**Kick-off: folding surveillance quadcopter with gimbal camera**

Our buyer is an integrator who equips security services and site operators. They want a battery quadcopter for day and night observation, supplied with a stabilised camera. They will sometimes fit payloads of their own. Volume: 100 a year.

**Flight**
- One hour of hover with the camera fitted.
- 22.2 V battery, to suit the buyer's chargers.
- Payload 1.5 kg. Holds station in a 40 km/h wind.
- Take-off mass up to 12 kg.

**Payload**
- The buyer's payloads bolt on by four M4 screws on 32 x 100 mm and take 12 V, 3 A and Ethernet.
- They are changed in the field from below, with one key and no loose leads to plug.
- A faulty payload must not cost us the radio link.

**Camera**
- Looks straight down and 30° up, and pans 280° without turning the aircraft.
- Gives the distance to a target 1 km away.
- Stays 200 mm off the ground when landed, whichever way it points.

**Size and handling**
- Flies from a 1.65 m square pad.
- Packs into 1.25 x 0.6 x 0.75 m with nothing taken off. One person opens and folds it without tools.
- May land on one foot with 1.5 times its weight.

**Environment**
- Outdoor use in rain and dust, IP53.

**Shop and suppliers**
We have milling, turning, sheet metal, welding, routing, plastics printing and electronics assembly. Suppliers offer casting, forging, extrusion, moulding, thermoforming, springs and coating. Neither we nor they laminate carbon fibre.

**Design reasoning**

## What an hour in the air asks

The mass budget is 9.0 kg. Without carbon, I estimate that the pieces come to 10.2 kg, so I size for that: 100 N, or 25 N per rotor.

A 712 mm rotor sweeps 0.398 m². Ideal hover power is 25^1.5 / √(2 × 1.225 × 0.398) = 127 W, and at a figure of merit of 0.7 the shaft needs 181 W. At about 2,190 rpm that is 0.79 N m. The motor is rated 0.9 N m, with 1.9 N m peak at 3,400 rpm. Torque follows thrust, so the peak gives 2.4 times hover, or 60 N per rotor. With 1.5 kg in place of the 0.8 kg camera, hover takes 0.84 N m.

Load cases:
- Full thrust: 60 N at each rotor.
- Landing with the camera fitted: 1.5 × 100 = 150 N on one foot.
- Payload: 1.5 × 9.81 × 2.4 = 35 N.

## Layout

| Choice | Taken | Alternative, and why it loses |
|---|---|---|
| Rotor size | 712 mm, 66 mm between discs | 500 mm: ideal power rises 42%. 792 mm, the most the pad allows with the same gap: torque grows with diameter, to 0.93 N m at full payload, over the rating |
| Rotor place | Under the arm | Above: the motor lies open to rain. Below, its pod is its roof |
| Fold | Sideways, toward the tail | Downward: the arm meets the leg, which stands in the same vertical plane |
| Front arms | 125° back | Forward: the hinge block's inner face would lie 85 mm off centre, where the canopy's nose reaches 89 mm |
| Battery | On the deck, under the canopy | Below: the payload needs that place |

Diagonal rotors turn the same way, so the aircraft can steer in yaw.

## An arm that stays below hover speed

The arm is 20 mm square 6061 tube with a 1 mm wall (I = 4,585 mm⁴, Z = 458 mm³). Full thrust acts 346 mm beyond the knuckle's plug: 60 × 346 / 458 = 45 MPa. At the wire slot it is 36 MPa, or 108 MPa with a threefold notch; 6061-T6 yields at 276 MPa. Strength is ample, so vibration decides.

Stiffness is 3EI/L³ = 23 N/mm. With about 0.6 kg at the tip, the first mode is near 31 Hz, and hover is at 37 Hz. A 25 mm tube would put it near 44 Hz, inside the range between hover and full speed (57 Hz). With the 20 mm tube the rotors cross it at run-up, and whenever one eases below about 70% of its hover thrust, so blades are paired by weight and rotors balanced. A run-up test must show whether the arms also need damping.

## A hinge with the wires through its axis

Each arm's knuckle turns in a milled fork between the chassis plates. Two short flanged pins, one in each cheek, leave the middle of the axis free. The loom bows through there, so folding bends it and draws none out.

Full thrust gives 60 × 418 mm = 25 N m. Over 12.9 mm between bush contacts that is 1.9 kN per pin. The 6 mm nose sees about 255 MPa in bending, doubled by its 0.3 mm fillet; tempered 42CrMo4 yields at about 900 MPa. The rims of the pins' seats in the 6061 cheeks are the hardest-worked spot, and need a proof load.

A sprung hook wedges behind a 5 mm catch pin. Its 9° eccentric face holds by friction above 0.16; if it slips, a land square to the pivot stops it. A sprung lock pin drops into the tongue as a second catch, and also holds the arm folded.

## Rotor and blades

The bell turns on two 6901 bearings under a 20 N wave spring. At 3,400 rpm a 60 g blade with its centre 150 mm out pulls 0.06 × 0.15 × 356² = 1.1 kN. Its shoulder screw is therefore held on both sides of the root, in hub and hub plate. Disc springs add 0.12 N m of friction against 0.08 N m from the blade's weight, so the blades do not swing loose.

## A dry bay that must still lose heat

Computer, radio and flight controller give off about 21 W. They sit in a walled bay between the plates, with a foam gasket under the deck. Computer and radio are screwed to the 6061 lower plate, which spreads their 18 W; as the ASA tray lies 4 mm beneath it, the bay's temperature must still be worked out. A mesh-covered 5 mm hole lets the barometer read outside air.

The battery feeds a board with a 60 A fuse for each arm. The payload has its own 12 V regulator, limited to 3 A.

## Camera and legs

Three direct-drive motors (0.1 N m rated, 0.2 peak) carry the camera. About 0.5 kg that is 10 mm out of balance asks 0.05 N m. The head hangs on four silicone balls, with two safety ties. Cables pass the hollow shafts.

The legs are 14 x 1 mm 7075 tube. At the socket's mouth, 150 N × 203 mm = 30 N m gives 245 MPa. At the cross-bolt's hole the net section sees about 300 MPa. The notch at least doubles that, past 7075-T6's yield of about 500 MPa: the bolt must be turned a quarter, to put its hole on the neutral axis.

## Pieces at 100 a year

| Pieces | Material | Process and what it asks |
|---|---|---|
| Hinge roots, knuckles, motor mounts, hubs, yaw arm, yoke, camera face | 6061 | Milled; inside corners to suit the cutter |
| Arm latches | 7075 | Milled |
| Motor bases, shaft caps, pitch axle | 6061 | Turned |
| Motor bells, gimbal motor cups, leg sockets | 6061 | Turned, then milled |
| Pivot pins; lock pins and shafts | 42CrMo4; 303 | Turned |
| Arm tubes; legs | 6061; 7075 | Sawn and drilled; the arm tubes' wire slots are milled |
| Camera housing | 6061 | Extruded length, machined |
| Lower plate, hub plate, hanger plate, camera back | 6061 | Laser-cut |
| Strap anchors | 5052 | Laser-cut, one bend |
| Deck, damping plate | Phenolic laminate | Routed |
| Canopy | ASA | Thermoformed; tapered sides |
| Tray, pods, bay wall, masts, gimbal base, canopy latches, battery stops, wire covers | ASA | Printed; masts, latches and stops are laid so that they bend along the layers |
| Blades | PA6-GF30 | Moulded, 400 of each hand; roots cored against sinks |
| Feet; lamp windows | EPDM; PC | Moulded |
| Lock springs; latch springs | 301; 304 stainless | Laser-cut and bent; coiled |
| Power and lamp boards | FR4 | Reflowed |
| Bay gasket, pads | Foam | Laser-cut |

Bought: battery, motor kits, speed controllers, electronics modules, camera modules, gimbal motors, bearings, wave and disc springs, connectors and screws.

## Assembly and service

Each arm is built, wired and tried on the bench, then bolted to the lower plate. Tray, bay wall, leg sockets and power board follow, then the deck. Legs, gimbal, battery, canopy and propellers come last.

To change an arm, remove the deck, unplug the arm's leads, and remove its leg with the socket and the four lower root screws. Then cut the bay wall's silicone at its root and draw the arm outward. The gimbal and the other legs stay on.

## Check against the brief

| Target | Verdict |
|---|---|
| One hour of hover | Missed: 888 Wh / 885 W empties the pack in an hour; 48 min leaves a fifth |
| 22.2 V | Met: six cells at 3.7 V |
| 1.5 kg payload | To be tested: I estimate 0.84 N m in hover, of 0.9 rated; the hinge seats need their proof load |
| 40 km/h wind | To be tested; 2.4 times hover thrust available |
| 12 kg | To be weighed; estimate 10.2 kg with the camera, 1.2 over our own budget, and 10.9 kg with the full payload |
| Payload pattern, one key, no loose leads | Met: four M4 from below, connector mates as it is screwed on |
| Payload's 12 V, 3 A and Ethernet | Wired; a steady 3 A is to be tested, as the regulator limits there |
| Payload fault spares the radio | Met for a short circuit, by a separate regulator and fuse; a fault on the Ethernet lead, which ends at the radio, is to be tested |
| Down 90°, up 30°, pan 280° | Met in travel: 120°, 45°, 320°; toward an arm, its leg stands in the view, and looking up, the view also passes through its rotor. The buyer must be asked whether that will do; if not, the legs must swing up between the rotors in flight, and views up past a rotor need a second camera on top |
| Day and night | To be tested; zoom and thermal cameras are fitted |
| Distance at 1 km | To be tested; module rated 1,200 m |
| 200 mm under the camera | Met: 223 mm at its lowest corner |
| 1.65 m pad | Met: 1.49 m |
| Packed size | Met: 1.11 x 0.53 x 0.65 m, blades along the arms |
| Opened and folded by hand | Met: a latch and a finger tab per arm |
| One-foot landing | To be tested, at 160 N with the full payload; the leg's bolt hole is the weak section, at about 320 MPa before its notch, so the bolt must be turned first |
| IP53 | To be tested; the motors are open below and rely on varnish and pod |

Still in need of an answer or a change before release; the model still has today's pack, and its leg bolts are not yet turned, nor its rear feet moved toward the tail:
- A pack one quarter larger would reach only about 53 min with the same reserve, and would put full-payload hover at 0.91 N m, over the motor's rating. My question to the buyer: will 48 min with a fifth in reserve do? If not, the pack needs denser cells: 885 Wh / 0.8 = 1,106 Wh in the same 3.7 kg, or 299 Wh/kg where today's pack holds 240. That leaves no margin, so the hover draw must be measured before they are chosen, and their peak current checked.
- Folded, the arms' weight lies behind the feet. With the battery out I estimate that it tips backward on a 4° slope, with the camera off as well almost on level ground, and with both fitted on about 12°. Fold it with the battery in. As packs and cameras do get taken off, the rear feet must stand further toward the tail, until the folded aircraft holds on that 12° slope without either, and the legs, with their bolts turned, must be checked for the longer lever.
- The leg bolts must be turned a quarter, and the buyer must say whether legs and rotors may stand in the camera's view.

design.py (build123d, millimetres) builds the pieces and their assembly, and ends with product, the parts list, where each made piece names the folder of its shop programs. Its other words: bodies: what moves as one, the first standing still; joins: how the copies of a body hold; joints: a tree, each at 0 in the pose drawn; stops: copies that meet at the end of a range; springs: their two ends; cables: drawn only; order: each copy with the way it comes from, and how far; show: about six seconds of the product at work; carries: the load of its use; yearly: how many are made in a year; spec: the ratings, loads, sizes and flows of such a product; drives: what moves each axis; tools: tool points with their payload; balances: it walks, flies, swims or balances. Part 1 of 4:

FILE: design.py
"""Long-range surveillance quadcopter: folding arms, rotors under the pods, three-axis camera gimbal."""
import math
from collections import namedtuple
from functools import cache

from build123d import *


# ---- Layout. The nose points to -y; left and right are as seen from ahead.
ROTOR_R = 550  # centre line to each rotor
ARM_Z = 483  # height of the arms' axes
HINGE_R = 132  # centre line to each hinge
FRONT_FOLD, REAR_FOLD = 125, 45  # the arms fold toward the tail
Arm = namedtuple("Arm", "name angle side fold spin prop mast mast_r")
# Diagonal rotors turn the same way (spin 1: anticlockwise from above), so that it can steer in yaw;
ARMS = [
    Arm("front right", 315, 1, FRONT_FOLD, -1, 41, "whip", 202),
    Arm("rear right", 45, 1, REAR_FOLD, 1, 136, "receiver", 187),
    Arm("rear left", 135, -1, REAR_FOLD, -1, 44, "whip", 200),
    Arm("front left", 225, -1, FRONT_FOLD, 1, 147, "receiver", 212),
]
PITCH = {2: 0.4, 2.5: 0.45, 3: 0.5, 4: 0.7, 6.35: 0.706, 7: 0.75, 12: 1}
CLEAR = {2: 2.4, 2.5: 2.9, 3: 3.4, 4: 4.5}
LEAD_IN = 0.5
MILL_R = 5.2  # inside corners that a 10 mm cutter leaves

TUBE, TUBE_WALL, TUBE_CORNER = 20, 1, 1
TUBE_FROM, TUBE_TO = 170, 482
PLUG = TUBE - 2 * TUBE_WALL - 0.2  # 0.1 mm of glue on each side
WIRE_SLOT_R, WIRE_SLOT = 388, (26, 12)  # the wires leave the underside just before the pod
TUBE_SCREW_R = 175
POD_SCREW_R, POD_SCREW_DROP = (446, 472), 3

# ---- Hinge; x counts from its axis, which stands on the side that the arm folds to
PIN_D, PIN_Y, PIN_FIT = 5, 15, 0.02  # ISO 8734 m6 pins, set with retaining compound; their holes are reamed so much under size
# A flanged pivot pin in each cheek: its plain shank fills a reamed seat and takes the arm's moment, and two screws only keep it there
PIVOT_D, PIVOT_SEAT, PIVOT_FLANGE, PIVOT_SCREWS = 6, 8, (18, 1.5), [(-6.5, 0), (6.5, 0)]
CATCH = (-3, -16.5)
ROOT_H, ROOT_W, ROOT_BACK = 30, 28, -56
FORK_GAP, FORK_FLOOR, CHEEK_R, CHEEK_EDGE = 18, -16, 9, -22.5
STOP_LUG = (16, 5)  # its reach and its far side, both from the pin
ROOT_BORE, ROOT_WINDOW_X, ROOT_WINDOW, ROOT_WAIST = 12, -39, (24, 10.6), (9.8, 6)  # waist: half width, radius
ROOT_SCREWS = [(x, y) for x in (-50, -28) for y in (-10, 10)]
SHELF_T, SHELF = 7, [(-86, 5.5), (-79, 5.5), (-70, ROOT_W / 2)]  # takes the leg's moment past the thin plate
# The loom bows through the hinge's axis between the two pivot pins, so that folding bends it and draws none out. It lies in a slot
# of the tongue and a pocket of the root; the faces that stop the arm are above and below these
LOOM_FREE, LOOM_SLOT, LOOM_SLOT_TO, LOOM_POCKET = 30, 7.8, 27, (-22, 12.5, 10.6)  # pocket: floor, reach to the side, height
LOOM_WIRE, LOOM_BESIDE, SEAL_L = 3.4, 2.7, 5  # 14 AWG; the signal and aerial leads lie so far beside the pair
LOOM_TIE_R, LOOM_SIGNAL = 420, 2  # a tie in the pod's mouth straps the loom under the tube; the signal lead's diameter
BLOCK, BLOCK_FROM, BLOCK_TO, BLOCK_CORNER = 25, CHEEK_R + 0.5, TUBE_FROM - HINGE_R, 3.2
BLOCK_SCREWS = [(33, -8.5), (33, 8.5)]  # x, z on the latch's side
TONGUE_EDGE, KNUCKLE_BORE, KNUCKLE_END, PLUG_HOLLOW = -8.5, 10, 72, (15, 25)
LINER_WALL, LINER_L = 0.7, 5  # nylon bushes where the loom enters the metal
BUSH_OD, BUSH_L, BUSH_FLANGE, BUSH_RECESS = 8, 4, (12, 1), (13, 0.95)  # the flanges stand just proud of the tongue, and bear on the cheeks
# A sprung lock pin in the upper cheek drops into a hole of the tongue. It holds the arm folded, and open it is a second catch behind the latch
LOCK_R, LOCK_ANGLE, LOCK_HOLE, LOCK_LIFT = 11.5, 285, (5.4, 2.5), 2.8  # its place about the hinge's axis; diameter and depth of the holes
LOCK_NOSE, LOCK_STEM, LOCK_GROOVE, LOCK_HEAD_H, LOCK_BORES = (4.9, 4.8), 3.3, (2.2, 1.3), 1.2, (5, 3.5)
LEAF_T, LEAF_W, LEAF_FOOT, LEAF_TAB, LEAF_KEYHOLE = 0.5, 9, 5, 12, 4  # its leaf spring lies under a screw of the deck, and ends in a tab for a finger
LEAF_BEND, LEAF_BEND_R, LEAF_RAMP, LEAF_FREE = 30, 2, 3, 3  # its joggle is bent so many degrees further than it sits: 2.5 N on the pin, 9 N lifted
LATCH_PIVOT, LATCH_PIN, LATCH_H, LATCH_SLOT, LATCH_LUG_R = (18, CATCH[1]), 3, 8, 8.2, 4
LATCH_HUB_R, LATCH_BACK, LATCH_TOOTH, LATCH_THROAT, LATCH_TAIL_X, LATCH_OPEN = 3.8, -12, 4.9, -5.2, 19, 20
# Degrees of its hook's cam, and of travel left. It draws tight from 0.35 mm short to 0.45 mm long, where the pieces' tolerances sum to 0.34
LATCH_WEDGE, LATCH_SPARE, LATCH_LAND, LATCH_PIN_L = 9, 6, 0.45, 16
SPRING_OD, SPRING_WIRE, SPRING_COILS, SPRING_FREE, SPRING_FITTED = 5, 0.7, 9, 18, 14.5
SPRING_SEAT, SPRING_X, SPRING_DEPTH = 5.5, 13, 2

PLATE_T, LOWER_T = 2, 1.5
FLOOR_Z, UPPER_Z = ARM_Z - ROOT_H / 2, ARM_Z + ROOT_H / 2
LOWER_Z, DECK_Z = FLOOR_Z - LOWER_T, UPPER_Z + PLATE_T
PLATE_SIDE, LOBE_R = 83, 112
LOWER_ENDS, UPPER_ENDS = ((56, -122), (40, 116)), ((52, -137.5), (40, 116))  # nose and tail corners
POST_X, END_POST_Y = 40, (-114, 110)
END_POSTS = [(s * POST_X, y) for y in END_POST_Y for s in (-1, 1)]
SIDE_POSTS = [(x, y) for x in (-76, 76) for y in (-40, 40)]
BOARD_POSTS, BOARD_POST = [(34, 0), (0, 34), (-34, 0), (0, -34)], (4.2, 10)  # self-clinching M3 standoffs
PAYLOAD_POSTS, PAYLOAD_POST = [(x, y) for x in (-16, 16) for y in (-50, 50)], (7.1, 12)  # the payload mount: four M4 on 32 x 100, reached from below
PAYLOAD_THREAD, PAYLOAD_HOLE, PAYLOAD_FLANGE, PAYLOAD_NOSE, PAYLOAD_NUT = 12, 12.2, (16, 2), 10, (14, 2)  # its connector mates as the payload is screwed on
PAYLOAD_FLAT, PAYLOAD_KEY = 4.5, (4, 0.4)  # a flat on each shank clocks it in a D-hole; the key of the nose, and its play of 7 degrees each way
# The electronics' bay, sealed to IP53: a wall between the plates that the hinge roots close, with a gasket under the deck
BAY_WALL, BAY_GASKET, BAY_GASKET_W, BAY_SQUEEZE = 1.2, 2, 3.6, 0.6
BAY_NOSE, BAY_SIDE, BAY_TAIL, BAY_SHELF, BAY_DOOR = (36, -120), (82.5, 34), (26, 106), (26, -137.2), (16, 8)  # door: width, height over the loom
DRAIN_D, DRAIN_R = 3, 93  # under each root's window
# The bay breathes through a water-repellent mesh in its floor, which the tray shelters, so that the barometer reads the outside air
BREATHER_AT, BREATHER_HOLE, BREATHER_D, BREATHER_T = (0, 22), 5, 10, 0.3
GROMMET_HOLE, GROMMET_BORE = 10, 7
# The battery's straps loop through two angles on top of the deck, so that none enters the bay
STRAP_Y, STRAP_W, STRAP_T, STRAP_LAP = (-24, 24), 20, 1.2, 45  # each hook-and-loop tail laps so far up the pack's slope
ANCHOR_X, ANCHOR_T, ANCHOR_R, ANCHOR_H, ANCHOR_EAR, ANCHOR_SLOT = 63, 2, 2, 16, 5.5, (9, 12)  # its face toward the pack; the slots' lower and upper edges
LEAD_SLOT_R, LEAD_SLOT = 95, 6  # aerial leads drop into the hinge roots; open to the edge, so that the deck lifts off them

# ---- Canopy and tray. Hump rows: height, nose y, nose half width, tail y, tail half width, corner radii
SEAM_Z, CANOPY_WALL, CANOPY_CROWN = 490, 1.5, 7
NOSE_Y, TAIL_Y = -143, 131
HUMP = [(SEAM_Z, NOSE_Y, 93, TAIL_Y, 57, 26, 22), (516, -141, 92, 129, 56, 26, 22), (588, -93, 49, 98, 42, 14, 14)]
SHOULDER, SHOULDER_FROM, SHOULDER_TO = [(88, SEAM_Z), (86.5, 513), (50, 521)], -100, 66
NOTCH_TOP, NOTCHES, NOTCH_R = 505, [(-120, -63), (57, 96)], 3.2
VENT_Y, VENT_W, VENT_TOP = -60, 6.4, 528
PEG_W, PEG_SILL, PEG_HOLE, PEG_REACH, PEG_HOOK, PEG_PLAY, PEG_RAMP = 3.5, 492.5, 8, 2.4, 31, 0.65, 20  # hook and ramp in degrees
TRAY_Z, TRAY_WALL, TRAY_FLOOR, TRAY_CHIN, TRAY_CHIN_Z = 461.1, 1.8, 1.2, 15, 469
TRAY_WINDOW = 39  # each leg's window runs so far out: it bares the root's screws, and lets the tray slide down off the leg's socket
NOSE_PAD = (27, 2, 478, 492)  # beside the nose latch: its end, height over the wall, foot and top
TRAY_LIP, LIP_TAPER, LIP_END = 12, 1.2, 79  # it centres the canopy before the latches touch it
TRAY_PLAN = [(93, NOSE_Y, 26), (88, -105, 20), (88, SHOULDER_TO, 6), (63, 86, 8), (57, TAIL_Y, 22)]
TRAY_NOTCHES, TRAY_NOTCH_X = [(-131, -60), (60, 92)], 58
ROCKER_W, ROCKER_Z, ROCKER_OFF, ROCKER_TOP, ROCKER_TAIL, ROCKER_SPRING, ROCKER_OPEN = 24, 484, 4, 504, 12, 8, 21
BUTTON_AT, BUTTON_LEAD_X = (23, 478), 19  # arming button in the tail

# ---- Battery and electronics. Battery rows: height, half width, half width at the tail, nose y, tail y
PAD_T, BATTERY_PAD_T, BATTERY_PAD = 3, 5, (18, 40)
BATTERY_PADS = [(x, y) for x in (-34, 34) for y in (-82, 80)]
BATTERY_Z = DECK_Z + BATTERY_PAD_T
BATTERY, BATTERY_WAIST = [(BATTERY_Z, 60, 53, -109, 105), (528, 60, 53, -109, 105), (583, 41, 39, -92, 94)], 36
BATTERY_PLAY, STOP_BACK, STOP_EAR, STOP_H, STOP_HORN, STOP_LEAD = 1.5, 4, 10, 18, (20, 35), (2.5, 7)  # play at each end of the pack
SOCKET_Y, SOCKET, SOCKET_SCREW_X, LEAD_X = -127, (24, 12, 14), 17, 6
PLUG_H, PLUG_LEADS, LEAD_LOOP_R = 17, (5.5, 12.5), 19  # the leads leave its side at these heights, in a loop that lets it be pulled and laid aside
SHROUD, SHROUD_KEY, SHROUD_DEPTH, CONTACT_D = (20.4, 8.4), 2, 11, 6  # two cut corners let the plug in one way only
BOARD, BOARD_CORNER_R, BOARD_T, BOARD_HOLE = 76, 40, 2, 8
BOARD_TOP = LOWER_Z + BOARD_POST[1] + BOARD_T
BATTERY_HOLE, ARM_HOLE = 4.6, 2.7  # for 8 AWG, and for the pins of an XT60 socket
ARM_PAD, BATTERY_PAD_Y, REGULATOR_PADS = (28, 3.6), -24, [[(-34.5, -9), (-34.5, -13)], [(-27.5, -2), (-27.5, 2)], [(-34.5, 9), (-34.5, 13)]]
XT60, XT60_NOSE, XT60_LENGTHS = (15.5, 8.3), (13.5, 6.3), (-2, 8, 15.5, 24)  # from the socket's pins: its back, its shoulder, its tip, the plug's back
SIGNAL_PLUG, SIGNAL_DEPTH, SIGNAL_Z, COAX_PLUG = (8, 4.4, 7), 4, 10, (4, 5)  # JST GH and MMCX
Module = namedtuple("Module", "at size screws")
TRACKER = Module((0, -79), (60, 76, 14), [(0, -30), (0, 30)])
RADIO = Module((63, 0), (34, 60, 14), [(0, -22), (0, 22)])
REGULATORS = [Module((-63, y), (30, 20, 11), [(-10, 0), (10, 0)]) for y in (-21, 0, 21)]  # for radio and tracker, for the payload, for the flight controller
PILOT = Module((0, 72), (44, 60, 14), [])
SENSOR = Module((LEAD_X, -88), (14, 22, 13), [])

LEG_D, LEG_WALL, LEG_LEAN, LEG_TOP_R = 14, 1, 28, 62.7
LEG_FROM, LEG_TO, LEG_BOLT = 17, 511, 64
SOCKET_D, SOCKET_L, SOCKET_FLAT, SOCKET_PLAY, SOCKET_HOLLOW = 18.5, 74, 8.4, 0.1, 12
SOCKET_FLARE, SOCKET_TOP = [(19.5, 4), (12.5, 11), (SOCKET_D / 2, 26)], -9  # radius, length
SOCKET_SCREWS, SOCKET_EDGE, SOCKET_THREAD, FLANGE_DEPTH = [(-12, 0), (6, -9.5), (6, 9.5)], 5, 8.6, 14.5
FOOT = [(0, 300, 25), (7, 300, 33), (34, 292, 18)]  # height, distance from the centre line, width
FOOT_HOLLOW = (13, 7)

# ---- Masts
MAST_L, MAST_WALL, MAST_HALF, MAST_SCREW_Y = 13, 2.4, 18.5, 14.5
# Two screws draw a cap up to each saddle. The ears spring by the gap and land on each other, so that no screw can break them; notches hold the nuts
MAST_FOOT, MAST_GAP, MAST_CAP_T, MAST_NUT_Z, MAST_NOTCH = -5, 0.4, 5, -1, (5.7, 11.2)
RECEIVER, RECEIVER_Z, RECEIVER_SEAT = (58, 50, 13), 32, 32
TOWER_D, TOWER_Z, TOWER_ROOF, SMA_D, SMA_HOLE = 18, 30, 2.4, 6.35, 6.5  # SMA bulkhead, 1/4-36
WHIP = [(4.5, 0), (4.5, 12), (5, 13), (5, 44), (4, 46), (4.6, 48), (4.2, 132), (2.5, 135)]

# ---- Pod; x counts from the rotor's axis. Rows: height, radius, its centre, half width of the sleeve, blend
POD = [(463, 45.2, 0, 15, 5), (468.5, 43.4, -0.5, 15, 7), (474, 40.6, -1.5, 15, 11), (479.5, 37, -3, 15, 18),
       (485, 32.4, -6, 15, 35), (490, 26.6, -9.5, 14.8, 70), (493.6, 20.5, -14, 13.6, 150), (495.2, 14.5, -19, 11, 300)]
POD_ROOM = [(462, 43.6, 0), (468.5, 41.3, -0.5), (474, 38.3, -1.5), (479.5, 34.3, -3), (485, 28.8, -6), (489.5, 22, -9.5), (492.4, 13, -14)]
POD_SEAM, POD_W, POD_INSIDE, POD_SPOT = POD[0][0], 30, 25, 14.6
SLEEVE_END = [(-134, 450), (-134, 469), (-114, 500)]
RING_R, RING_WALL, RING_LIP = 45.4, 1.7, 44.2  # 2.4 mm clear of the bell, and open below it
RING = [(RING_R - 0.5, 462.4), (RING_R - 0.5, POD_SEAM), (RING_R + 1, POD_SEAM), (RING_R + RING_WALL, 462), (RING_R + RING_WALL, 444.5), (RING_R + 0.2, 442.5),
        (RING_LIP, 442.5), (RING_LIP, 443.3), (RING_R, 444.7), (RING_R, 461.8)]
TROUGH_Z, TROUGH_WALL = 451, 1.8
WINDOW, WINDOW_ARC, WINDOW_T = ((44.1, 465.5), (36.6, 477.5)), 76, 2  # foot and head of its outer face
ESC, ESC_X = (58, 19, 14), -95
LAMP, LAMP_T, LAMP_Z, LAMP_SCREW_Y, LAMP_PADS = (20, 15), 1.6, 471.5, 7, [(5, -5.5), (8, -5.5)]

# ---- Motor mount and motor; z counts from the mount's underside
MOUNT_Z = ARM_Z - PLUG / 2
MOUNT_FROM, MOUNT_R, MOUNT_T, MOUNT_CHANNEL, MOUNT_RIB = -112, 25, 4, 10, (-19, 9)
MOTOR_PCD, SPIGOT_D, SPIGOT_H = 36, 27, 2  # four M4 on a 36 mm circle
BASE_D, BASE_T, BASE_NECK, STATOR_SEAT, STATOR_TOP, BASE_END, BASE_BORE = 44, 6, 31, 30, -14, -25, 22
BEARING_6901, BEARING_685 = (12, 15.8, 24, 6), (5, 6.9, 11, 5)  # bore, inner ring, outside, width
UPPER_BEARING_Z = -7
STATOR_D, STACK_H, SLOTS, POLES, COIL_OVER = 80, 8, 36, 42, 3
BELL_D, RING_BORE, RING_TOP, MAGNET_T, MAGNET_H = 86, 84, -13, 1.6, 12
BELL_RIM, BELL_FLOOR, BELL_WEB, BELL_FACE, BELL_BOSS = -27, -28.5, -31, -39.5, 30
BELL_VENTS, BELL_VENT_D, BELL_VENT_R = 6, 21, 28
# The outer rings are pressed into N7 seats with retaining compound, which holds them when the warm seat has grown. The shaft is a slip fit: the lower
# inner ring is bonded against its collar, the upper one floats under a wave spring that preloads the pair with 20 N
SEAT_FIT, SHAFT_PLAY = 0.012, 0.02
PRELOAD_OD = 15.6  # outer diameter
PRELOAD_ID = 12.8  # inner diameter
PRELOAD_T = 0.2  # sheet thickness
PRELOAD_HIGH = 0.9  # working height, as drawn
SHAFT_COLLAR, SHAFT_PRESS, SHAFT_NOSE, SHAFT_END, SHAFT_HOLLOW = 15, 12.04, 10, -43.5, (8, 28)
CAP_D, CAP_T = 15.6, 2.5

# Blades are weighed and fitted in pairs within 0.05 g; bell and propeller are balanced to G 6.3, as the rotors run through the arms' first mode near 30 Hz
HUB, HUB_BLOCK, HUB_PLATE_T, PIVOT_R = (56, 27, 7), (19, 27, 10.5), 2.5, 20
HUB_SCREWS = [(x, y) for x in (-5.5, 5.5) for y in (-9.5, 9.5)]  # four M3 on a 22 mm circle
WASHER_T, BLADE_ROOT_T, BLADE_ROOT_R, BLADE_NECK, BLADE_DRAFT = 0.5, 8, 10, (17, 10.5), 1
BLADE_PIN, BLADE_BUSH, BLADE_SHOULDER = 5, 8, HUB[2] + HUB_BLOCK[2] + HUB_PLATE_T  # the screw's shoulder runs through plate, bush and hub
# Two disc springs in series press each root between its washers with 190 N: 0.12 N m of friction against 0.08 N m of the blade's weight
DISC, DISC_FREE, SHIM_T = (5.2, 10, 0.4), 0.7, 0.5  # bore, outside, thickness; free height
DISC_FITTED = (HUB_BLOCK[2] - BLADE_ROOT_T - 2 * WASHER_T - SHIM_T) / 2
HUB_Z = MOUNT_Z + BELL_FACE - HUB[2]
BLADE_Z = HUB_Z - WASHER_T - BLADE_ROOT_T / 2
BLADE_FOLD = 90
# Rows: radius, leading and trailing edge across, their heights, thickness
BLADE = [(34, -10, 10, -1.7, -1.7, 7.4), (46, -13, 16, 0, -4.5, 6), (60, -16, 26, 3, -10, 4.6), (78, -19, 37, 4.8, -16, 4.4),
         (100, -20, 43, 5, -18, 4.4), (130, -20, 43, 5.5, -16, 4.2), (160, -20, 38, 5.5, -11, 4), (195, -19, 31, 6, -5, 3.6),
         (230, -18, 26, 6, -2, 3.2), (265, -17, 22, 6, 0, 2.8), (300, -16, 17, 6, 2, 2.4), (325, -15, 13, 6, 2.5, 2.1),
         (339, -13, 11, 4, 1, 2), (349, -7, 11, -4, -6, 2.2), (356, 3, 11, -14, -15, 2.2)]
FOIL = [(0.025, 0.26, -0.19), (0.1, 0.52, -0.28), (0.28, 0.72, -0.28), (0.5, 0.66, -0.27), (0.75, 0.44, -0.24)]  # chord, back, face
TRAILING_EDGE = 0.8
# The root is cored from below, so that no wall sinks: a ring round the bush, and grooves (y, end, floor) that leave ribs along the neck
CORE_W, CORE_R, CORE_FLOOR, CORE_WIDE, CORE_GROOVES = 2, 7, 0.2, 2.4, [(-5.6, 32, 0.4), (0, 32, -0.6), (5.2, 15, 0), (5.2, 28, -2)]

# ---- Gimbal
HANGER_L, DAMPER_H, DAMPER_NECK, DAMPER_LIP = PAYLOAD_POST[1] - LOWER_T, 10, 8, 1.5
TIE_X, TIE_LUG = 51, (55.5, 6)  # the safety ties pass outside the pot
DAMPERS = [(-36, 0), (36, 0), (0, -31), (0, 31)]
HANGER_Z = LOWER_Z - HANGER_L - PLATE_T
POT_TOP = HANGER_Z - DAMPER_H - PLATE_T
POT, POT_CORNER, POT_Z, POT_WALL, POT_FLOOR, FUNNEL = (94, 84), 20, 423, 1.8, 2.5, (56, 412)
POT_SCREWS = [(x, y) for x in (-38, 38) for y in (-27, 27)]
PORT, PORT_AT, STATUS_AT = (28, 7), (-6, 431), (-18, 431)
CONTROLLER = Module((PORT_AT[0], -33), (40, 14, 10), [])
CUP_D, CUP_L, CUP_FLOOR, CUP_BORE, CUP_HOLE = 36, 15, 1.5, 33, 10
CUP_SEAT, LEAD_WINDOW, LEAD_WINDOW_R = (32.05, 2.5), 4, 11.5  # the seat centres the motor, whose lead leaves by the window
# End stops: a tooth on each cup's rim meets a lug in the neck, or the heads of two M2 screws
TOOTH_W, TOOTH_H, STOP_R, STOP_HEAD, SKIRT_R, SKIRT_H = 6, 2, 18.3, 3.8, (18.6, 19.9), 4  # the skirt sheds rain over the yaw cup
DRIVE_D, DRIVE_L, DRIVE_BORE = 32, 14, 6
DRIVE_SCREWS = [(x, y) for x in (-5, 5) for y in (-8, 8)]
YAW_Z, PITCH_Z = 372, 293  # underside of the yaw cup; roll and pitch axes
PITCH_Y = -13  # the pitch axis runs through the camera's centre of mass; yoke and camera count y from it
NECK_Z, NECK_FLOOR = YAW_Z + CUP_FLOOR + DRIVE_L, 4.1
YOKE_H, YOKE_T, YOKE_Y, YOKE_END, YOKE_LEFT, YOKE_CORNER = 22, 6.5, 64, -12, (-53, -44), 12
ROLL_Y = PITCH_Y + YOKE_Y + YOKE_T + DRIVE_L + CUP_FLOOR  # where the roll cup meets the yaw arm
YAW_ARM_W, YAW_ARM_T, YAW_ARM_BEND = 16, 8.5, 24
YAW_ARM = [(-12, YAW_Z), (24, YAW_Z), (69, 341), (ROLL_Y + YAW_ARM_T, 314), (ROLL_Y + YAW_ARM_T, PITCH_Z - 12)]
GROOVE_W, GROOVE_DEPTH, GROOVE_R, WIRE_HOLE, PILOT_L, HEAD_SINK = 4.6, 4.5, 10, 6, 7, (4.3, 2)
# A flush strip, bedded in silicone, shuts the leads into each groove; it runs under the next motor's cup, and ends so far from its axis
REBATE_W, REBATE_DEPTH, COVER_T, COVER_W, COVER_END, WIRE_DEPTH = 6.4, 1.3, 1.2, 6.2, 14.5, 2.3
SEAT_DEPTH, AXLE_D, AXLE_HOLE, AXLE_FLANGE = 3, 8, 9, (20, 1.5)
AXLE_SCREWS, AXLE_CLEAR = [(-7.5, 0), (7.5, 0)], 2.6  # the axle finds its place in the bearing, and is screwed tight last
YAW_RANGE, ROLL_RANGE, PITCH_RANGE = [-162, 162], [-47, 47], [-47, 122]  # to the stops, of which the controller keeps 2 degrees short; it looks straight down with the nose 30 degrees up

# ---- Camera head; x and z count from the pitch and roll axes. Outlines: x, z, corner radius
CAMERA_W, CAMERA_FRONT, CAMERA_BACK, BACK_T = 82, -43, 46, 2
YOKE_RIGHT = CAMERA_W / 2 + DRIVE_L + CUP_FLOOR
CAMERA = [(41, 33, 6), (-41, 33, 5), (-41, -30.5, 4), (-18, -30.5, 8), (-12, -33, 5), (37, -33, 4), (41, -27, 4)]
LEFT_WALL, RIGHT_WALL = 4, 2
LEFT_IN, RIGHT_IN = LEFT_WALL - CAMERA_W / 2, CAMERA_W / 2 - RIGHT_WALL
CAMERA_ROOM = [(RIGHT_IN, 25, 2), (31.5, 25, 2), (29.5, 31, 2), (-2, 31, 7.2), (-11, 24, 2), (-20, 31, 7.2), (LEFT_IN, 31, 3), (LEFT_IN, -28.5, 3),
               (-19, -28.5, 7.2), (-11, -23.6, 2), (-2, -31, 7.2), (29.5, -31, 2), (31.5, -25, 2), (RIGHT_IN, -24, 2)]
ENCODER, ENCODER_Y = (8, 30, 36), 29  # the camera's interface board, on the left wall
CAMERA_SCREWS = [(x, z) for x in (-11, 34) for z in (-28.5, 28.5)]
FACE_T, BEZEL_T = 2.5, 2
BEZEL = [(41, 18, 6), (26, 33, 6), (-3, 33, 6), (-16, 19, 8), (-16, -19, 8), (-3, -33, 6), (26, -33, 6), (41, -18, 6)]
ZOOM_AT, ZOOM_D, ZOOM_BODY, ZOOM_SCREWS = (12, -1), 45, 44, [(0, -14), (0, 14)]
THERMAL_AT, THERMAL_D, THERMAL = (-28.5, 14.5), 19, (17, 31, 17)
RANGER_AT, RANGER, RANGER_EYES = (-29, -12), (16, 31, 19), [(-6, 4.4), (-16, 11)]  # eyes: height of centre, length
EYE_W, MODULE_SCREW_Y, DRIVER_HOLE = 7, (-35, -17), 4.2

UP = (Align.CENTER, Align.CENTER, Align.MIN)
DOWN = (Align.CENTER, Align.CENTER, Align.MAX)
X, Y, Z = Vector(1, 0, 0), Vector(0, 1, 0), Vector(0, 0, 1)
Bore = namedtuple("Bore", "at along d depth kind", defaults=["through"])  # through, blind, ream, tap, blind tap


# ======================================================================== helpers
def turned(x, y, angle):
    c, s = math.cos(math.radians(angle)), math.sin(math.radians(angle))
    return x * c - y * s, x * s + y * c


def outline(corners, plane=Plane.XY):
    """A polygon; a third number at a corner is its radius."""
    with BuildSketch() as sketch:
        with BuildLine():
            Polyline(*[c[:2] for c in corners], close=True)
        make_face()
        for corner in corners:
            if len(corner) > 2 and corner[2]:
                fillet(sketch.vertices().sort_by_distance((*corner[:2], 0))[0], corner[2])
    face = sketch.face()
    return plane * (face if face.normal_at().Z > 0 else -face)


def shifted(corners, by, closed=True):
    """The corners of a polygon or path, moved to its left by so much; radii follow."""
    moved, count = [], len(corners)
    for k, corner in enumerate(corners):
        here = Vector(*corner[:2])
        before, after = (here - Vector(*corners[k - 1][:2])).normalized(), (Vector(*corners[(k + 1) % count][:2]) - here).normalized()
        if not closed:
            before, after = (after if k == 0 else before), (before if k == count - 1 else after)
        spot = here + Z.cross(before + after) * (by / (1 + before.dot(after)))
        radius = corner[2] - by * math.copysign(1, before.cross(after).Z) if len(corner) > 2 and corner[2] else 0
        moved.append((spot.X, spot.Y, radius))
    return moved


def both_sides(half):
    return [*half, *[(-c[0], *c[1:]) for c in reversed(half)]]


def spin(profile, arc=360, mode=Mode.ADD):
    """Revolves a profile of (radius, z) about z; part of a turn lies evenly about +x."""
    revolve(outline(profile, Plane.XZ).rotate(Axis.Z, -arc / 2 if arc < 360 else 0), Axis.Z, arc, mode=mode)


def slab(corners, low, high, mode=Mode.ADD, plane=Plane.XY):
    extrude(outline(corners, plane.offset(low)), high - low, dir=plane.z_dir, mode=mode)


def block(x, y, z, mode=Mode.ADD):
    with Locations((sum(x) / 2, sum(y) / 2, sum(z) / 2)):
        Box(abs(x[1] - x[0]), abs(y[1] - y[0]), abs(z[1] - z[0]), mode=mode)


def drill(bores):
    """Cuts holes; threads are plain at the major diameter, and a blind one has its core hole beyond."""
    cuts = [Solid.make_cylinder(b.d / 2, b.depth, Plane(b.at, z_dir=b.along)) for b in bores]
    cores = [Solid.make_cylinder(core(b.d) / 2, b.depth + 3 * PITCH[b.d], Plane(b.at, z_dir=b.along)) for b in bores if b.kind == "blind tap"]
    for tools in filter(None, (cuts, cores)):
        add(tools, mode=Mode.SUBTRACT)


def core(d):
    return {2: 1.6, 2.5: 2.05, 3: 2.5, 4: 3.3}[d]


def threads(bores):
    return [{"male": False, "d": b.d, "pitch": PITCH[b.d], "from": list(b.at), "to": list(Vector(b.at) + b.along * b.depth)}
            for b in bores if "tap" in b.kind]


def circle_of(count, radius, start=0):
    return [turned(radius, 0, start + 360 * k / count) for k in range(count)]


# ======================================================================== hinge and arm
def lock_spot(fold):
    """Where the lock pin meets the tongue when the arm is folded so far."""
    x, y = turned(LOCK_R, 0, LOCK_ANGLE - fold)
    return x, y + PIN_Y


LOCK_AT = lock_spot(0)
LOCK_Z = PLUG / 2 - LOCK_HOLE[1]  # the pin's nose stands on its hole's floor


def lock_bores(side):
    """The pin goes in through the lower cheek, and a shoulder in the upper one ends its lift."""
    (x, y), (wide, narrow), shoulder = LOCK_AT, LOCK_BORES, LOCK_Z + LOCK_NOSE[1] + LOCK_LIFT
    return [Bore((x, side * y, -ROOT_H / 2), Z, wide, ROOT_H / 2 + shoulder, "blind"), Bore((x, side * y, ROOT_H / 2), -Z, narrow, ROOT_H / 2 - shoulder)]


def root_holes(side):
    return [Bore((CATCH[0], side * CATCH[1], ROOT_H / 2), -Z, PIN_D - PIN_FIT, ROOT_H, "ream"),
            Bore((0, side * PIN_Y, ROOT_H / 2), -Z, PIVOT_SEAT, ROOT_H, "ream"),
            *[Bore((x, side * PIN_Y + y, s * ROOT_H / 2), Z * -s, 2.5, (ROOT_H - FORK_GAP) / 2, "tap") for x, y in PIVOT_SCREWS for s in (1, -1)],
            *[Bore((x, y, s * ROOT_H / 2), Z * -s, 4, 8, "blind tap") for x, y in ROOT_SCREWS for s in (1, -1)],
            *[Bore((LEG_TOP_R - HINGE_R + x, y, SHELF_T - ROOT_H / 2), -Z, CLEAR[4], SHELF_T) for x, y in SOCKET_SCREWS],
            Bore((FORK_FLOOR, 0, 0), -X, ROOT_BORE, FORK_FLOOR - ROOT_BACK), *lock_bores(side)]


def loom_pocket(side=1):
    """In the fork's floor, as (y, z, radius)."""
    _, reach, height = LOOM_POCKET
    return [(side * y, z * height / 2, MILL_R) for y, z in ((-height / 2, -1), (reach, -1), (reach, 1), (-height / 2, 1))]


def hinge_root(fold, side):
    """A fork between the chassis plates, with a shelf for the leg. The knuckle's side meets its lug when the arm is folded."""
    def about_pin(x, y):
        x, y = turned(x, y, fold)
        return x, y + PIN_Y
    face = BLOCK / 2 - PIN_Y
    crotch = about_pin(math.sqrt(CHEEK_R ** 2 - face ** 2), face)
    shelf = [(x, y, r) for (x, y), r in zip(SHELF, (4, MILL_R, 4))]
    with BuildPart() as root:
        with BuildSketch() as plan:
            add(outline([*[(x, -y, r) for x, y, r in shelf], (FORK_FLOOR - 8, -ROOT_W / 2, MILL_R), (FORK_FLOOR, CHEEK_EDGE, 4), (CHEEK_R, CHEEK_EDGE, 4),
                         (CHEEK_R, PIN_Y), about_pin(0, face), (*about_pin(STOP_LUG[0], face), 1), (*about_pin(*STOP_LUG), 3),
                         (FORK_FLOOR - 4, ROOT_W / 2, MILL_R), *reversed(shelf)]))
            with Locations((0, PIN_Y)):
                Circle(CHEEK_R)
            fillet(plan.vertices().sort_by_distance((*crotch, 0))[0], MILL_R)
            with Locations((ROOT_WINDOW_X, 0)):
                SlotOverall(*ROOT_WINDOW, mode=Mode.SUBTRACT)
            with Locations(*[(ROOT_WINDOW_X, s * sum(ROOT_WAIST)) for s in (1, -1)]):
                Circle(ROOT_WAIST[1], mode=Mode.SUBTRACT)
        extrude(amount=ROOT_H / 2, both=True)
        block((FORK_FLOOR, ROOT_H), (-2 * ROOT_W, 2 * ROOT_W), (-FORK_GAP / 2, FORK_GAP / 2), Mode.SUBTRACT)
        slab([(CHEEK_R - LEAD_IN - FORK_GAP / 2, 0), (CHEEK_R, -FORK_GAP / 2 - LEAD_IN), (CHEEK_R, FORK_GAP / 2 + LEAD_IN)], -PIN_Y, -CHEEK_EDGE, Mode.SUBTRACT, Plane.XZ)
        block((SHELF[0][0], ROOT_BACK), (-ROOT_W, ROOT_W), (SHELF_T - ROOT_H / 2, ROOT_H), Mode.SUBTRACT)
        slab(loom_pocket(), LOOM_POCKET[0], FORK_FLOOR, Mode.SUBTRACT, Plane.YZ)
        if side < 0:
            mirror(about=Plane.XZ, mode=Mode.REPLACE)
        drill(root_holes(side))
    return root.part


def make_front_right_root():
    return hinge_root(FRONT_FOLD, 1)


def make_front_left_root():
    return hinge_root(FRONT_FOLD, -1)


def make_rear_right_root():
    return hinge_root(REAR_FOLD, 1)


def make_rear_left_root():
    return hinge_root(REAR_FOLD, -1)


LATCH_TAIL = LATCH_TAIL_X, (-BLOCK / 2 - LATCH_PIVOT[1]) / math.cos(math.radians(LATCH_OPEN)) - LATCH_TAIL_X * math.tan(math.radians(LATCH_OPEN))  # open, it meets the block
SPRING_FLOOR = LATCH_PIVOT[1] + LATCH_TAIL[1] - SPRING_DEPTH + SPRING_FITTED  # y of its seat in the knuckle
# On both faces, as one knuckle serves all four arms
LOCK_HOLES = [Bore((*lock_spot(fold), s * PLUG / 2), Z * -s, *LOCK_HOLE, "blind") for fold in (0, REAR_FOLD, FRONT_FOLD) for s in (1, -1)]
KNUCKLE_HOLES = [
    Bore((0, PIN_Y, PLUG / 2), -Z, BUSH_OD, PLUG, "ream"),
    Bore((*LATCH_PIVOT, PLUG / 2), -Z, LATCH_PIN - PIN_FIT, PLUG, "ream"),
    *[Bore((TUBE_SCREW_R - HINGE_R, 0, s * PLUG / 2), Z * -s, 3, (PLUG - KNUCKLE_BORE) / 2 + 0.3, "tap") for s in (1, -1)],
    Bore((KNUCKLE_END, 0, 0), -X, *PLUG_HOLLOW, "blind"),
    Bore((KNUCKLE_END, 0, 0), -X, KNUCKLE_BORE, KNUCKLE_END - FORK_FLOOR),
    Bore((LATCH_PIVOT[0] + SPRING_X, -BLOCK / 2, 0), Y, SPRING_SEAT, SPRING_FLOOR + BLOCK / 2, "blind"),
    *[Bore((x, -BLOCK / 2, z), Y, 3, 5, "blind tap") for x, z in BLOCK_SCREWS],
]
TONGUE_SLOT = [(x, s * LOOM_SLOT / 2, 3.2) for x, s in ((FORK_FLOOR - 8, -1), (LOOM_SLOT_TO, -1), (LOOM_SLOT_TO, 1), (FORK_FLOOR - 8, 1))]  # x, z, radius


def make_knuckle():
    """Tongue, latch lugs, block, and the plug that is bonded into the arm tube."""
    half, (lug_x, lug_y), ear = BLOCK / 2, LATCH_PIVOT, PIN_Y + CHEEK_R
    seat, neck, floor = BUSH_RECESS[0] / 2, BUSH_OD / 2, PLUG / 2 - BUSH_RECESS[1]
    with BuildPart() as knuckle:
        slab([(FORK_FLOOR, TONGUE_EDGE, 1.5), (lug_x - 14, TONGUE_EDGE, MILL_R), (lug_x - 3, lug_y - LATCH_LUG_R, 3), (lug_x + 3, lug_y - LATCH_LUG_R, 3),
              (lug_x + 8, -half, MILL_R), (BLOCK_TO, -half), (BLOCK_TO, half), (CHEEK_R + 1, half, MILL_R), (CHEEK_R - 1, ear, 5.5),
              (FORK_FLOOR + 3.3, ear, 3), (FORK_FLOOR + 0.9, PIN_Y + 4.5, 8), (FORK_FLOOR, half - 1, 8)], -PLUG / 2, PLUG / 2)
        slab([(BLOCK_FROM, -half + 1, 1), (BLOCK_FROM + 3, -half, 1), (BLOCK_TO, -half), (BLOCK_TO, half), (BLOCK_FROM, half, BLOCK_CORNER)], -half, half)
        block((BLOCK_TO, KNUCKLE_END), (-PLUG / 2, PLUG / 2), (-PLUG / 2, PLUG / 2))
        chamfer(knuckle.faces().sort_by(Axis.X)[-1].edges(), LEAD_IN)
        block((0, BLOCK_TO), (-BLOCK, -half), (-LATCH_SLOT / 2, LATCH_SLOT / 2), Mode.SUBTRACT)
        slab(TONGUE_SLOT, -ear - 1, 0, Mode.SUBTRACT, Plane.XZ)
        drill(KNUCKLE_HOLES + LOCK_HOLES)
        for s in (1, -1):  # each bush's recess, chamfered for the radius under its flange
            recess = [(0, floor - neck - BUSH_FLANGE[1]), (neck + BUSH_FLANGE[1], floor), (seat, floor), (seat, PLUG / 2), (0, PLUG / 2)]
            revolve(outline([(r, s * z) for r, z in recess], Plane.XZ.offset(-PIN_Y)), Axis((0, PIN_Y, 0), Z), mode=Mode.SUBTRACT)
    return knuckle.part


PIVOT_NOSE = (ROOT_H - FORK_GAP) / 2 - 0.2, (ROOT_H - LOOM_SLOT) / 2 - 0.2  # from and to, under the flange
PIVOT_HOLES = [Bore((x, y, PIVOT_FLANGE[1]), -Z, CLEAR[2.5], PIVOT_FLANGE[1]) for x, y in PIVOT_SCREWS]


def make_pivot_pin():
    """Its shank fills a cheek's seat, its nose runs in a bush of the tongue. Origin under the flange, the shank toward -z."""
    (flange_d, flange_t), (shoulder, tip) = PIVOT_FLANGE, PIVOT_NOSE
    r, nose, c = (PIVOT_SEAT - SHAFT_PLAY) / 2, PIVOT_D / 2 - 0.015, LEAD_IN
    with BuildPart() as pivot:
        spin([(0, -tip), (nose - c, -tip), (nose, c - tip), (nose, -shoulder, 0.3), (r - c, -shoulder), (r, c - shoulder), (r, 0),
              (flange_d / 2, 0), (flange_d / 2, flange_t - 0.3), (flange_d / 2 - 0.3, flange_t), (0, flange_t)])
        drill(PIVOT_HOLES)
    return pivot.part


def make_hinge_bush():
    """z = 0 is the underside of its flange."""
    (flange_d, t), r = BUSH_FLANGE, PIVOT_D / 2
    with BuildPart() as bush:
        spin([(r, t - BUSH_L), (BUSH_OD / 2, t - BUSH_L), (BUSH_OD / 2, 0, 0.8), (flange_d / 2, 0), (flange_d / 2, t), (r, t, 1)])
    return bush.part


LEAF_SCREW = ROOT_SCREWS[2]
LEAF_L = math.dist(LEAF_SCREW, LOCK_AT)
LEAF_RISE = (2 * LEAF_BEND_R + LEAF_T) * (1 - math.cos(math.radians(LEAF_BEND))) + LEAF_RAMP * math.sin(math.radians(LEAF_BEND))
LEAF_RUN = (2 * LEAF_BEND_R + LEAF_T) * math.sin(math.radians(LEAF_BEND)) + LEAF_RAMP * math.cos(math.radians(LEAF_BEND))
LOCK_NECK = ROOT_H / 2 + PLATE_T + LEAF_RISE - LOCK_Z  # from the pin's tip to the shoulder that the leaf presses on


def make_lock_pin():
    """z = 0 is its tip; the leaf's keyhole takes its groove."""
    (nose_d, nose_l), (groove_d, groove_w), stem, c = LOCK_NOSE, LOCK_GROOVE, LOCK_STEM / 2, 0.3
    top = LOCK_NECK + groove_w + LOCK_HEAD_H
    with BuildPart() as pin:
        spin([(0, 0), (nose_d / 2 - c, 0), (nose_d / 2, c), (nose_d / 2, nose_l), (stem, nose_l), (stem, LOCK_NECK), (groove_d / 2, LOCK_NECK),
              (groove_d / 2, LOCK_NECK + groove_w), (stem, LOCK_NECK + groove_w), (stem, top - c), (stem - c, top), (0, top)])
    return pin.part


def leaf_plan(stretch=0):
    """The lock spring from above; its flat blank is so much longer."""
    pin = LEAF_L + stretch
    with BuildSketch() as plan:
        with Locations(((pin + LEAF_TAB - LEAF_W / 2) / 2, 0)):
            RectangleRounded(pin + LEAF_TAB + LEAF_W / 2, LEAF_W, 3)
        Circle(CLEAR[4] / 2, mode=Mode.SUBTRACT)
        with Locations((pin + LEAF_KEYHOLE / 2, 0)):
            SlotCenterToCenter(LEAF_KEYHOLE, LOCK_GROOVE[0] + 0.3, mode=Mode.SUBTRACT)
        with Locations((pin + LEAF_KEYHOLE, 0)):
            Circle(LOCK_STEM / 2 + 0.2, mode=Mode.SUBTRACT)
    return plan.sketch


def make_lock_spring():
    """Origin on the deck at its screw, x toward the pin."""
    lead = LEAF_BEND_R + LEAF_T, LEAF_BEND_R
    first, second = (r * math.tan(math.radians(LEAF_BEND / 2)) for r in lead)
    under = [(-LEAF_W, 0), (LEAF_FOOT + first, 0, lead[0]), (LEAF_FOOT + LEAF_RUN - second, LEAF_RISE, lead[1]), (2 * LEAF_L, LEAF_RISE)]
    with BuildPart() as leaf:
        slab([*under, *reversed(shifted(under, LEAF_T, closed=False))], -LEAF_W, LEAF_W, plane=Plane.XZ)
        extrude(leaf_plan(), LEAF_RISE + LEAF_T, dir=Z, mode=Mode.INTERSECT)
    return leaf.part


LATCH_HOLES = [
    Bore((0, 0, LATCH_H / 2), -Z, LATCH_PIN + 0.03, LATCH_H, "ream"),
    Bore((SPRING_X, LATCH_TAIL[1], 0), -Y, SPRING_SEAT, SPRING_DEPTH, "blind"),
]


def make_arm_latch():
    """Its ramp rides over the catch pin, and the spring wedges its hook tight behind it. The hook's face is an eccentric arc, too flat for load to open,
    and toward its tip a land that is square to the pivot."""
    r, (tail_x, tail_y), reach, throat = PIN_D / 2, LATCH_TAIL, LATCH_PIVOT[0] - CATCH[0], LATCH_THROAT
    eccentric = reach * math.tan(math.radians(LATCH_WEDGE))
    cam, hook, rest = math.hypot(reach, eccentric) + r, -reach - r, -BLOCK / 2 - LATCH_PIVOT[1] - 7 * math.radians(LATCH_SPARE)
    with BuildSketch() as gullet:
        with Locations((0, eccentric)):
            Circle(cam)
        Circle(LATCH_LAND - hook, mode=Mode.INTERSECT)
        add(outline([(hook - 2, throat), (-reach + 1, throat), (-reach + 1, 2 * LATCH_TOOTH), (hook - 2, 2 * LATCH_TOOTH)]), mode=Mode.INTERSECT)
    with BuildPart() as latch:
        with BuildSketch() as plan:
            add(outline([(-reach, LATCH_TOOTH), (hook - 1.8, LATCH_TOOTH, 0.8), (hook - 9.5, -3.5, 2), (hook - 4, LATCH_BACK, 3), (-12, LATCH_BACK, 8), (2, tail_y - 3.5, 8),
                         (tail_x, tail_y - 5.5, 1.5), (tail_x, tail_y), (8, tail_y, r), (1.2, LATCH_HUB_R, 3), (-7.5, rest, 2), (-14.5, throat, r), (-reach, throat)]))
            add(gullet.sketch, mode=Mode.SUBTRACT)
            for y, radius in ((throat, r), (LATCH_TOOTH, 0.3)):
                fillet(plan.vertices().sort_by_distance((hook, y, 0))[0], radius)
        extrude(amount=LATCH_H / 2, both=True)
        drill(LATCH_HOLES)
    return latch.part


def make_latch_spring():
    with BuildPart() as spring:
        Cylinder(SPRING_OD / 2, SPRING_FITTED, align=UP)
        Cylinder(SPRING_OD / 2 - SPRING_WIRE, SPRING_FITTED, align=UP, mode=Mode.SUBTRACT)
    return spring.part


TUBE_HOLES = [
    Bore((TUBE_SCREW_R - TUBE_FROM, 0, -TUBE / 2), Z, CLEAR[3], TUBE_WALL),
    *[Bore((r - TUBE_FROM, -TUBE / 2, -POD_SCREW_DROP), Y, CLEAR[3], TUBE) for r in POD_SCREW_R],
]

def make_arm_tube():
    with BuildPart() as tube:
        with BuildSketch(Plane.YZ):
            RectangleRounded(TUBE, TUBE, TUBE_CORNER)
            Rectangle(TUBE - 2 * TUBE_WALL, TUBE - 2 * TUBE_WALL, mode=Mode.SUBTRACT)
        extrude(amount=TUBE_TO - TUBE_FROM)
        with BuildSketch(Plane.XY.offset(-TUBE / 2)):
            with Locations((WIRE_SLOT_R - TUBE_FROM, 0)):
                SlotOverall(*WIRE_SLOT)
        extrude(amount=TUBE_WALL, mode=Mode.SUBTRACT)
        drill(TUBE_HOLES)
    return tube.part


MOTOR_SCREWS = circle_of(4, MOTOR_PCD / 2, 45)
MOUNT_HOLES = [
    *[Bore((x, y, MOUNT_T), -Z, CLEAR[4], MOUNT_T) for x, y in MOTOR_SCREWS],
    *[Bore((r - ROTOR_R, s * PLUG / 2, PLUG / 2 - POD_SCREW_DROP), Y * -s, 3, (PLUG - MOUNT_CHANNEL) / 2, "tap") for r in POD_SCREW_R for s in (1, -1)],
    *[Bore((MOUNT_R, y, MOUNT_T / 2), -X, 2, 5.5, "blind tap") for y in (-LAMP_SCREW_Y, LAMP_SCREW_Y)],
]


def make_motor_mount():
    """A channel that plugs into the arm tube, and a plate over the motor."""
    half, r, (rib_x, rib_z) = PLUG / 2, MOUNT_R, MOUNT_RIB
    side = [(MOUNT_FROM, half - 1), (MOUNT_FROM + 1, half), (-r - 9, half, 12), (-r / 2, r - 4, 14), (r / 2 + 2, r - 4, 10), (r, LAMP[0] / 2 + 1, 2)]
    with BuildPart() as mount:
        slab([*side, *[(c[0], -c[1], *c[2:]) for c in reversed(side)]], 0, PLUG)
        block((rib_x, r), (-r, r), (MOUNT_T, PLUG), Mode.SUBTRACT)
        block((TUBE_TO - ROTOR_R + 4, r), (-r, r), (rib_z, PLUG), Mode.SUBTRACT)
        block((MOUNT_FROM, 0), (-MOUNT_CHANNEL / 2, MOUNT_CHANNEL / 2), (MOUNT_T - 1, PLUG), Mode.SUBTRACT)
        drill([Bore((0, 0, 0), Z, SPIGOT_D, MOUNT_T)])
        drill(MOUNT_HOLES)
    return mount.part


# ======================================================================== pod
def keyhole(z, r, centre, half, blend):
    """One level of the pod: a sleeve that blends into a round head."""
    run, share, back = math.sqrt((r + blend) ** 2 - (half + blend) ** 2), r / (r + blend), SLEEVE_END[0][0] - 5
    x, y = centre - run * share, (half + blend) * share
    with BuildSketch(Plane.XY.offset(z - POD_SEAM)) as level:
        with BuildLine():
            Polyline((centre - run, half), (back, half), (back, -half), (centre - run, -half))
            TangentArc((centre - run, -half), (x, -y), tangent=(1, 0))
            ThreePointArc((x, -y), (centre + r, 0), (x, y))
            TangentArc((centre - run, half), (x, y), tangent=(1, 0))
        make_face()
    return level.sketch


POD_HOLES = [Bore((r - ROTOR_R, -POD_W, ARM_Z - POD_SCREW_DROP - POD_SEAM), Y, CLEAR[3], 2 * POD_W) for r in POD_SCREW_R]


def make_pod_cover():
    (foot_r, foot_z), (head_r, head_z) = [(r, z - POD_SEAM) for r, z in WINDOW]
    roof, half, back = ARM_Z + TUBE / 2 + 0.1 - POD_SEAM, POD_INSIDE / 2, SLEEVE_END[0][0] - 10
    with BuildPart() as cover:
        loft([keyhole(*row) for row in POD])
        for z, r, centre in POD_ROOM:
            with BuildSketch(Plane((centre, 0, z - POD_SEAM), x_dir=-X)):
                Circle(r)
        loft(mode=Mode.SUBTRACT)
        slab(both_sides([(half, -1), (half, roof - 4), (TUBE / 2 + 0.2, roof)]), back, -22, Mode.SUBTRACT, Plane.YZ)
        slab([(x, z - POD_SEAM) for x, z in [*SLEEVE_END, (back, SLEEVE_END[-1][1]), (back, SLEEVE_END[0][1])]], -POD_W, POD_W, Mode.SUBTRACT, Plane.XZ)
        block((back, SLEEVE_END[-1][0] - 3.3), (-TUBE / 2 - 0.2, TUBE / 2 + 0.2), (roof - 1, roof + 5), Mode.SUBTRACT)  # a land on the roof's edge
        spin([(head_r - 8, foot_z - 0.1), (foot_r + 3, foot_z - 0.1), (foot_r + 3, head_z + 0.1), (head_r - 8, head_z + 0.1)], WINDOW_ARC + 0.3, Mode.SUBTRACT)
        with BuildSketch(Plane.XZ):  # a breather slit on each side of the neck
            with Locations((-43.5, 6)):
                SlotOverall(7, 2, rotation=90)
        extrude(amount=POD_W, both=True, mode=Mode.SUBTRACT)
        drill(POD_HOLES)
        drill([Bore((hole.at[0], s * POD_SPOT, hole.at[2]), Y * s, 6.4, 2) for hole in POD_HOLES for s in (1, -1)])
    return cover.part


def make_pod_tray():
    """A ring round the motor and a trough for the speed controller; its ears lie under the cover's screws."""
    back, floor, half = SLEEVE_END[0][0], TROUGH_Z - POD_SEAM, POD_W / 2
    (first, _, screw_z), (last, _, _) = POD_HOLES[0].at, POD_HOLES[1].at
    with BuildPart() as tray:
        slab(both_sides([(half, floor, 3), (half, 0)]), back, -RING_R + 4, plane=Plane.YZ)
        Cylinder(RING_R + 0.5, 2 * POD_W, mode=Mode.SUBTRACT)
        spin([(r, z - POD_SEAM) for r, z in RING])
        slab([(first - 12, -1), (last + 12, -1), (last + 5, screw_z + 5, 3), (first - 5, screw_z + 5, 3)], -POD_INSIDE / 2, POD_INSIDE / 2, plane=Plane.XZ)
        inside = half - TROUGH_WALL
        slab(both_sides([(inside, floor + TROUGH_WALL, 1.2), (inside, -5), (TUBE / 2, -1.5), (TUBE / 2, POD_W)]), back, -RING_R - RING_WALL - 1, Mode.SUBTRACT, Plane.YZ)
        drill(POD_HOLES)
    return tray.part


def make_lamp_window():
    (foot_r, foot_z), (head_r, head_z) = [(r, z - POD_SEAM) for r, z in WINDOW]
    with BuildPart() as window:
        spin([(foot_r - WINDOW_T, foot_z), (foot_r, foot_z), (head_r, head_z), (head_r - WINDOW_T, head_z)], WINDOW_ARC)
    return window.part


LAMP_HOLES = [(x, MOUNT_Z + MOUNT_T / 2 - LAMP_Z) for x in (-LAMP_SCREW_Y, LAMP_SCREW_Y)]


def make_lamp_board():
    with BuildPart() as board:
        with BuildSketch():
            Rectangle(*LAMP)
            with Locations(*LAMP_HOLES):
                Circle(1.1, mode=Mode.SUBTRACT)
        extrude(amount=LAMP_T)
    return board.part


def make_speed_controller():
    length, width, height = ESC
    with BuildPart() as esc:
        Box(length, width, height, align=DOWN)
        with Locations((0, 0, -height)):
            with GridLocations(0, 4, 1, 4):
                Box(length - 10, 2, 2.5, align=UP, mode=Mode.SUBTRACT)
    return esc.part


# ======================================================================== rotor motor
BASE_HOLES = [Bore((x, y, 0), -Z, 4, BASE_T, "tap") for x, y in MOTOR_SCREWS]


def make_motor_base():
    _, _, seat, width = BEARING_6901
    r, c, spigot = (seat - SEAT_FIT) / 2, LEAD_IN, SPIGOT_D / 2 - 0.05
    with BuildPart() as base:
        spin([(r + 0.3, SPIGOT_H), (spigot - c, SPIGOT_H), (spigot, SPIGOT_H - c), (spigot, 0), (BASE_D / 2 - c, 0), (BASE_D / 2, -c),
              (BASE_D / 2, -BASE_T), (BASE_NECK / 2, -BASE_T, 0.5), (BASE_NECK / 2, STATOR_TOP), (STATOR_SEAT / 2 - 0.025, STATOR_TOP),
              (STATOR_SEAT / 2 - 0.025, BASE_END + c), (STATOR_SEAT / 2 - 0.025 - c, BASE_END), (r + c, BASE_END), (r, BASE_END + c), (r, BASE_END + width),
              (BASE_BORE / 2, BASE_END + width), (BASE_BORE / 2, UPPER_BEARING_Z), (r, UPPER_BEARING_Z), (r, SPIGOT_H - 0.3)])
        drill(BASE_HOLES)
    return base.part


def make_stator():
    """Laminations with 36 teeth on a lightened hub; z = 0 is the middle of the stack."""
    with BuildPart() as stator:
        with BuildSketch():
            Circle(STATOR_D / 2 - 11)
            with PolarLocations(STATOR_D / 2 - 6, SLOTS):
                Rectangle(11, 2.4)
            with PolarLocations(STATOR_D / 2 - 0.6, SLOTS):
                Rectangle(1, 5.4)
            with PolarLocations(21.5, 8):
                Circle(4, mode=Mode.SUBTRACT)
        extrude(amount=STACK_H / 2, both=True)
        Cylinder(STATOR_SEAT / 2 + 2, STACK_H + 2)
        Cylinder(STATOR_SEAT / 2, STACK_H + 2, mode=Mode.SUBTRACT)
    return stator.part


def make_winding():
    """A coil on each tooth, and the ring of links that joins them."""
    with BuildPart() as winding:
        with PolarLocations(STATOR_D / 2 - 6, SLOTS):
            Box(9, 4.6, STACK_H + 2 * COIL_OVER)
            Box(9, 2.4, STACK_H, mode=Mode.SUBTRACT)
        spin([(28, STACK_H / 2), (30.5, STACK_H / 2), (30.5, STACK_H / 2 + 2), (28, STACK_H / 2 + 2)])
    return winding.part


def make_magnet_ring():
    with BuildPart() as ring:
        spin([(RING_BORE / 2, RING_TOP), (BELL_D / 2, RING_TOP), (BELL_D / 2, BELL_RIM), (RING_BORE / 2, BELL_RIM)])
        with Locations((0, 0, RING_TOP)):
            with PolarLocations(RING_BORE / 2 - MAGNET_T / 2 + 0.1, POLES):
                Box(MAGNET_T, 4.8, MAGNET_H - 0.2, align=DOWN)
    return ring.part


BELL_HOLES = [
    *[Bore((x, y, BELL_FACE), Z, 3, BELL_FLOOR - BELL_FACE, "tap") for x, y in HUB_SCREWS],
    *[Bore((x, y, BELL_WEB), Z, BELL_VENT_D, BELL_FLOOR - BELL_WEB) for x, y in circle_of(BELL_VENTS, BELL_VENT_R)],
]


def make_motor_bell():
    r, c, spigot, top = BEARING_6901[0] / 2, LEAD_IN, RING_BORE / 2 - 0.025, RING_TOP - MAGNET_H
    with BuildPart() as bell:
        spin([(r, BELL_FACE), (BELL_BOSS / 2 - c, BELL_FACE), (BELL_BOSS / 2, BELL_FACE + c), (BELL_BOSS / 2, BELL_WEB, 2), (BELL_D / 2 - 3, BELL_WEB),
              (BELL_D / 2, BELL_WEB + 3), (BELL_D / 2, BELL_RIM), (spigot, BELL_RIM), (spigot, top - 0.3), (spigot - 0.3, top), (spigot - 1.5, top),
              (spigot - 1.5, BELL_FLOOR, 1), (r + c, BELL_FLOOR), (r, BELL_FLOOR - c)])
        drill(BELL_HOLES)
    return bell.part


SHAFT_TOP = UPPER_BEARING_Z + BEARING_6901[3] + PRELOAD_HIGH  # the cap seats on it
SHAFT_HOLES = [Bore((0, 0, SHAFT_TOP), -Z, 4, 9, "blind tap"), Bore((0, 0, SHAFT_END), Z, *SHAFT_HOLLOW, "blind")]


def make_motor_shaft():
    r, c, press, nose = (BEARING_6901[0] - SHAFT_PLAY) / 2, LEAD_IN, SHAFT_PRESS / 2, SHAFT_NOSE / 2 - 0.025
    with BuildPart() as shaft:
        spin([(0, SHAFT_TOP), (r - c, SHAFT_TOP), (r, SHAFT_TOP - c), (r, BASE_END), (SHAFT_COLLAR / 2, BASE_END), (SHAFT_COLLAR / 2, BELL_FLOOR),
              (press, BELL_FLOOR), (press, BELL_FACE + 1.5), (press - 0.3, BELL_FACE + c), (nose, BELL_FACE + c), (nose, SHAFT_END + c),
              (nose - c, SHAFT_END), (0, SHAFT_END)])
        drill(SHAFT_HOLES)
    return shaft.part


def make_shaft_cap():
    with BuildPart() as cap:
        spin([(CLEAR[4] / 2, 0), (CAP_D / 2, 0), (CAP_D / 2, CAP_T - 1), (CAP_D / 2 - 1, CAP_T), (CLEAR[4] / 2, CAP_T)])
    return cap.part


# ======================================================================== propeller
PIVOTS = [(-PIVOT_R, 0), (PIVOT_R, 0)]
HUB_HOLES = [
    Bore((0, 0, -HUB_BLOCK[2]), Z, SHAFT_NOSE, HUB_BLOCK[2] + HUB[2], "ream"),
    *[Bore((x, y, -HUB_BLOCK[2]), Z, CLEAR[3], HUB_BLOCK[2] + HUB[2]) for x, y in HUB_SCREWS],
    *[Bore((x, y, 0), Z, BLADE_PIN, HUB[2], "ream") for x, y in PIVOTS],
]
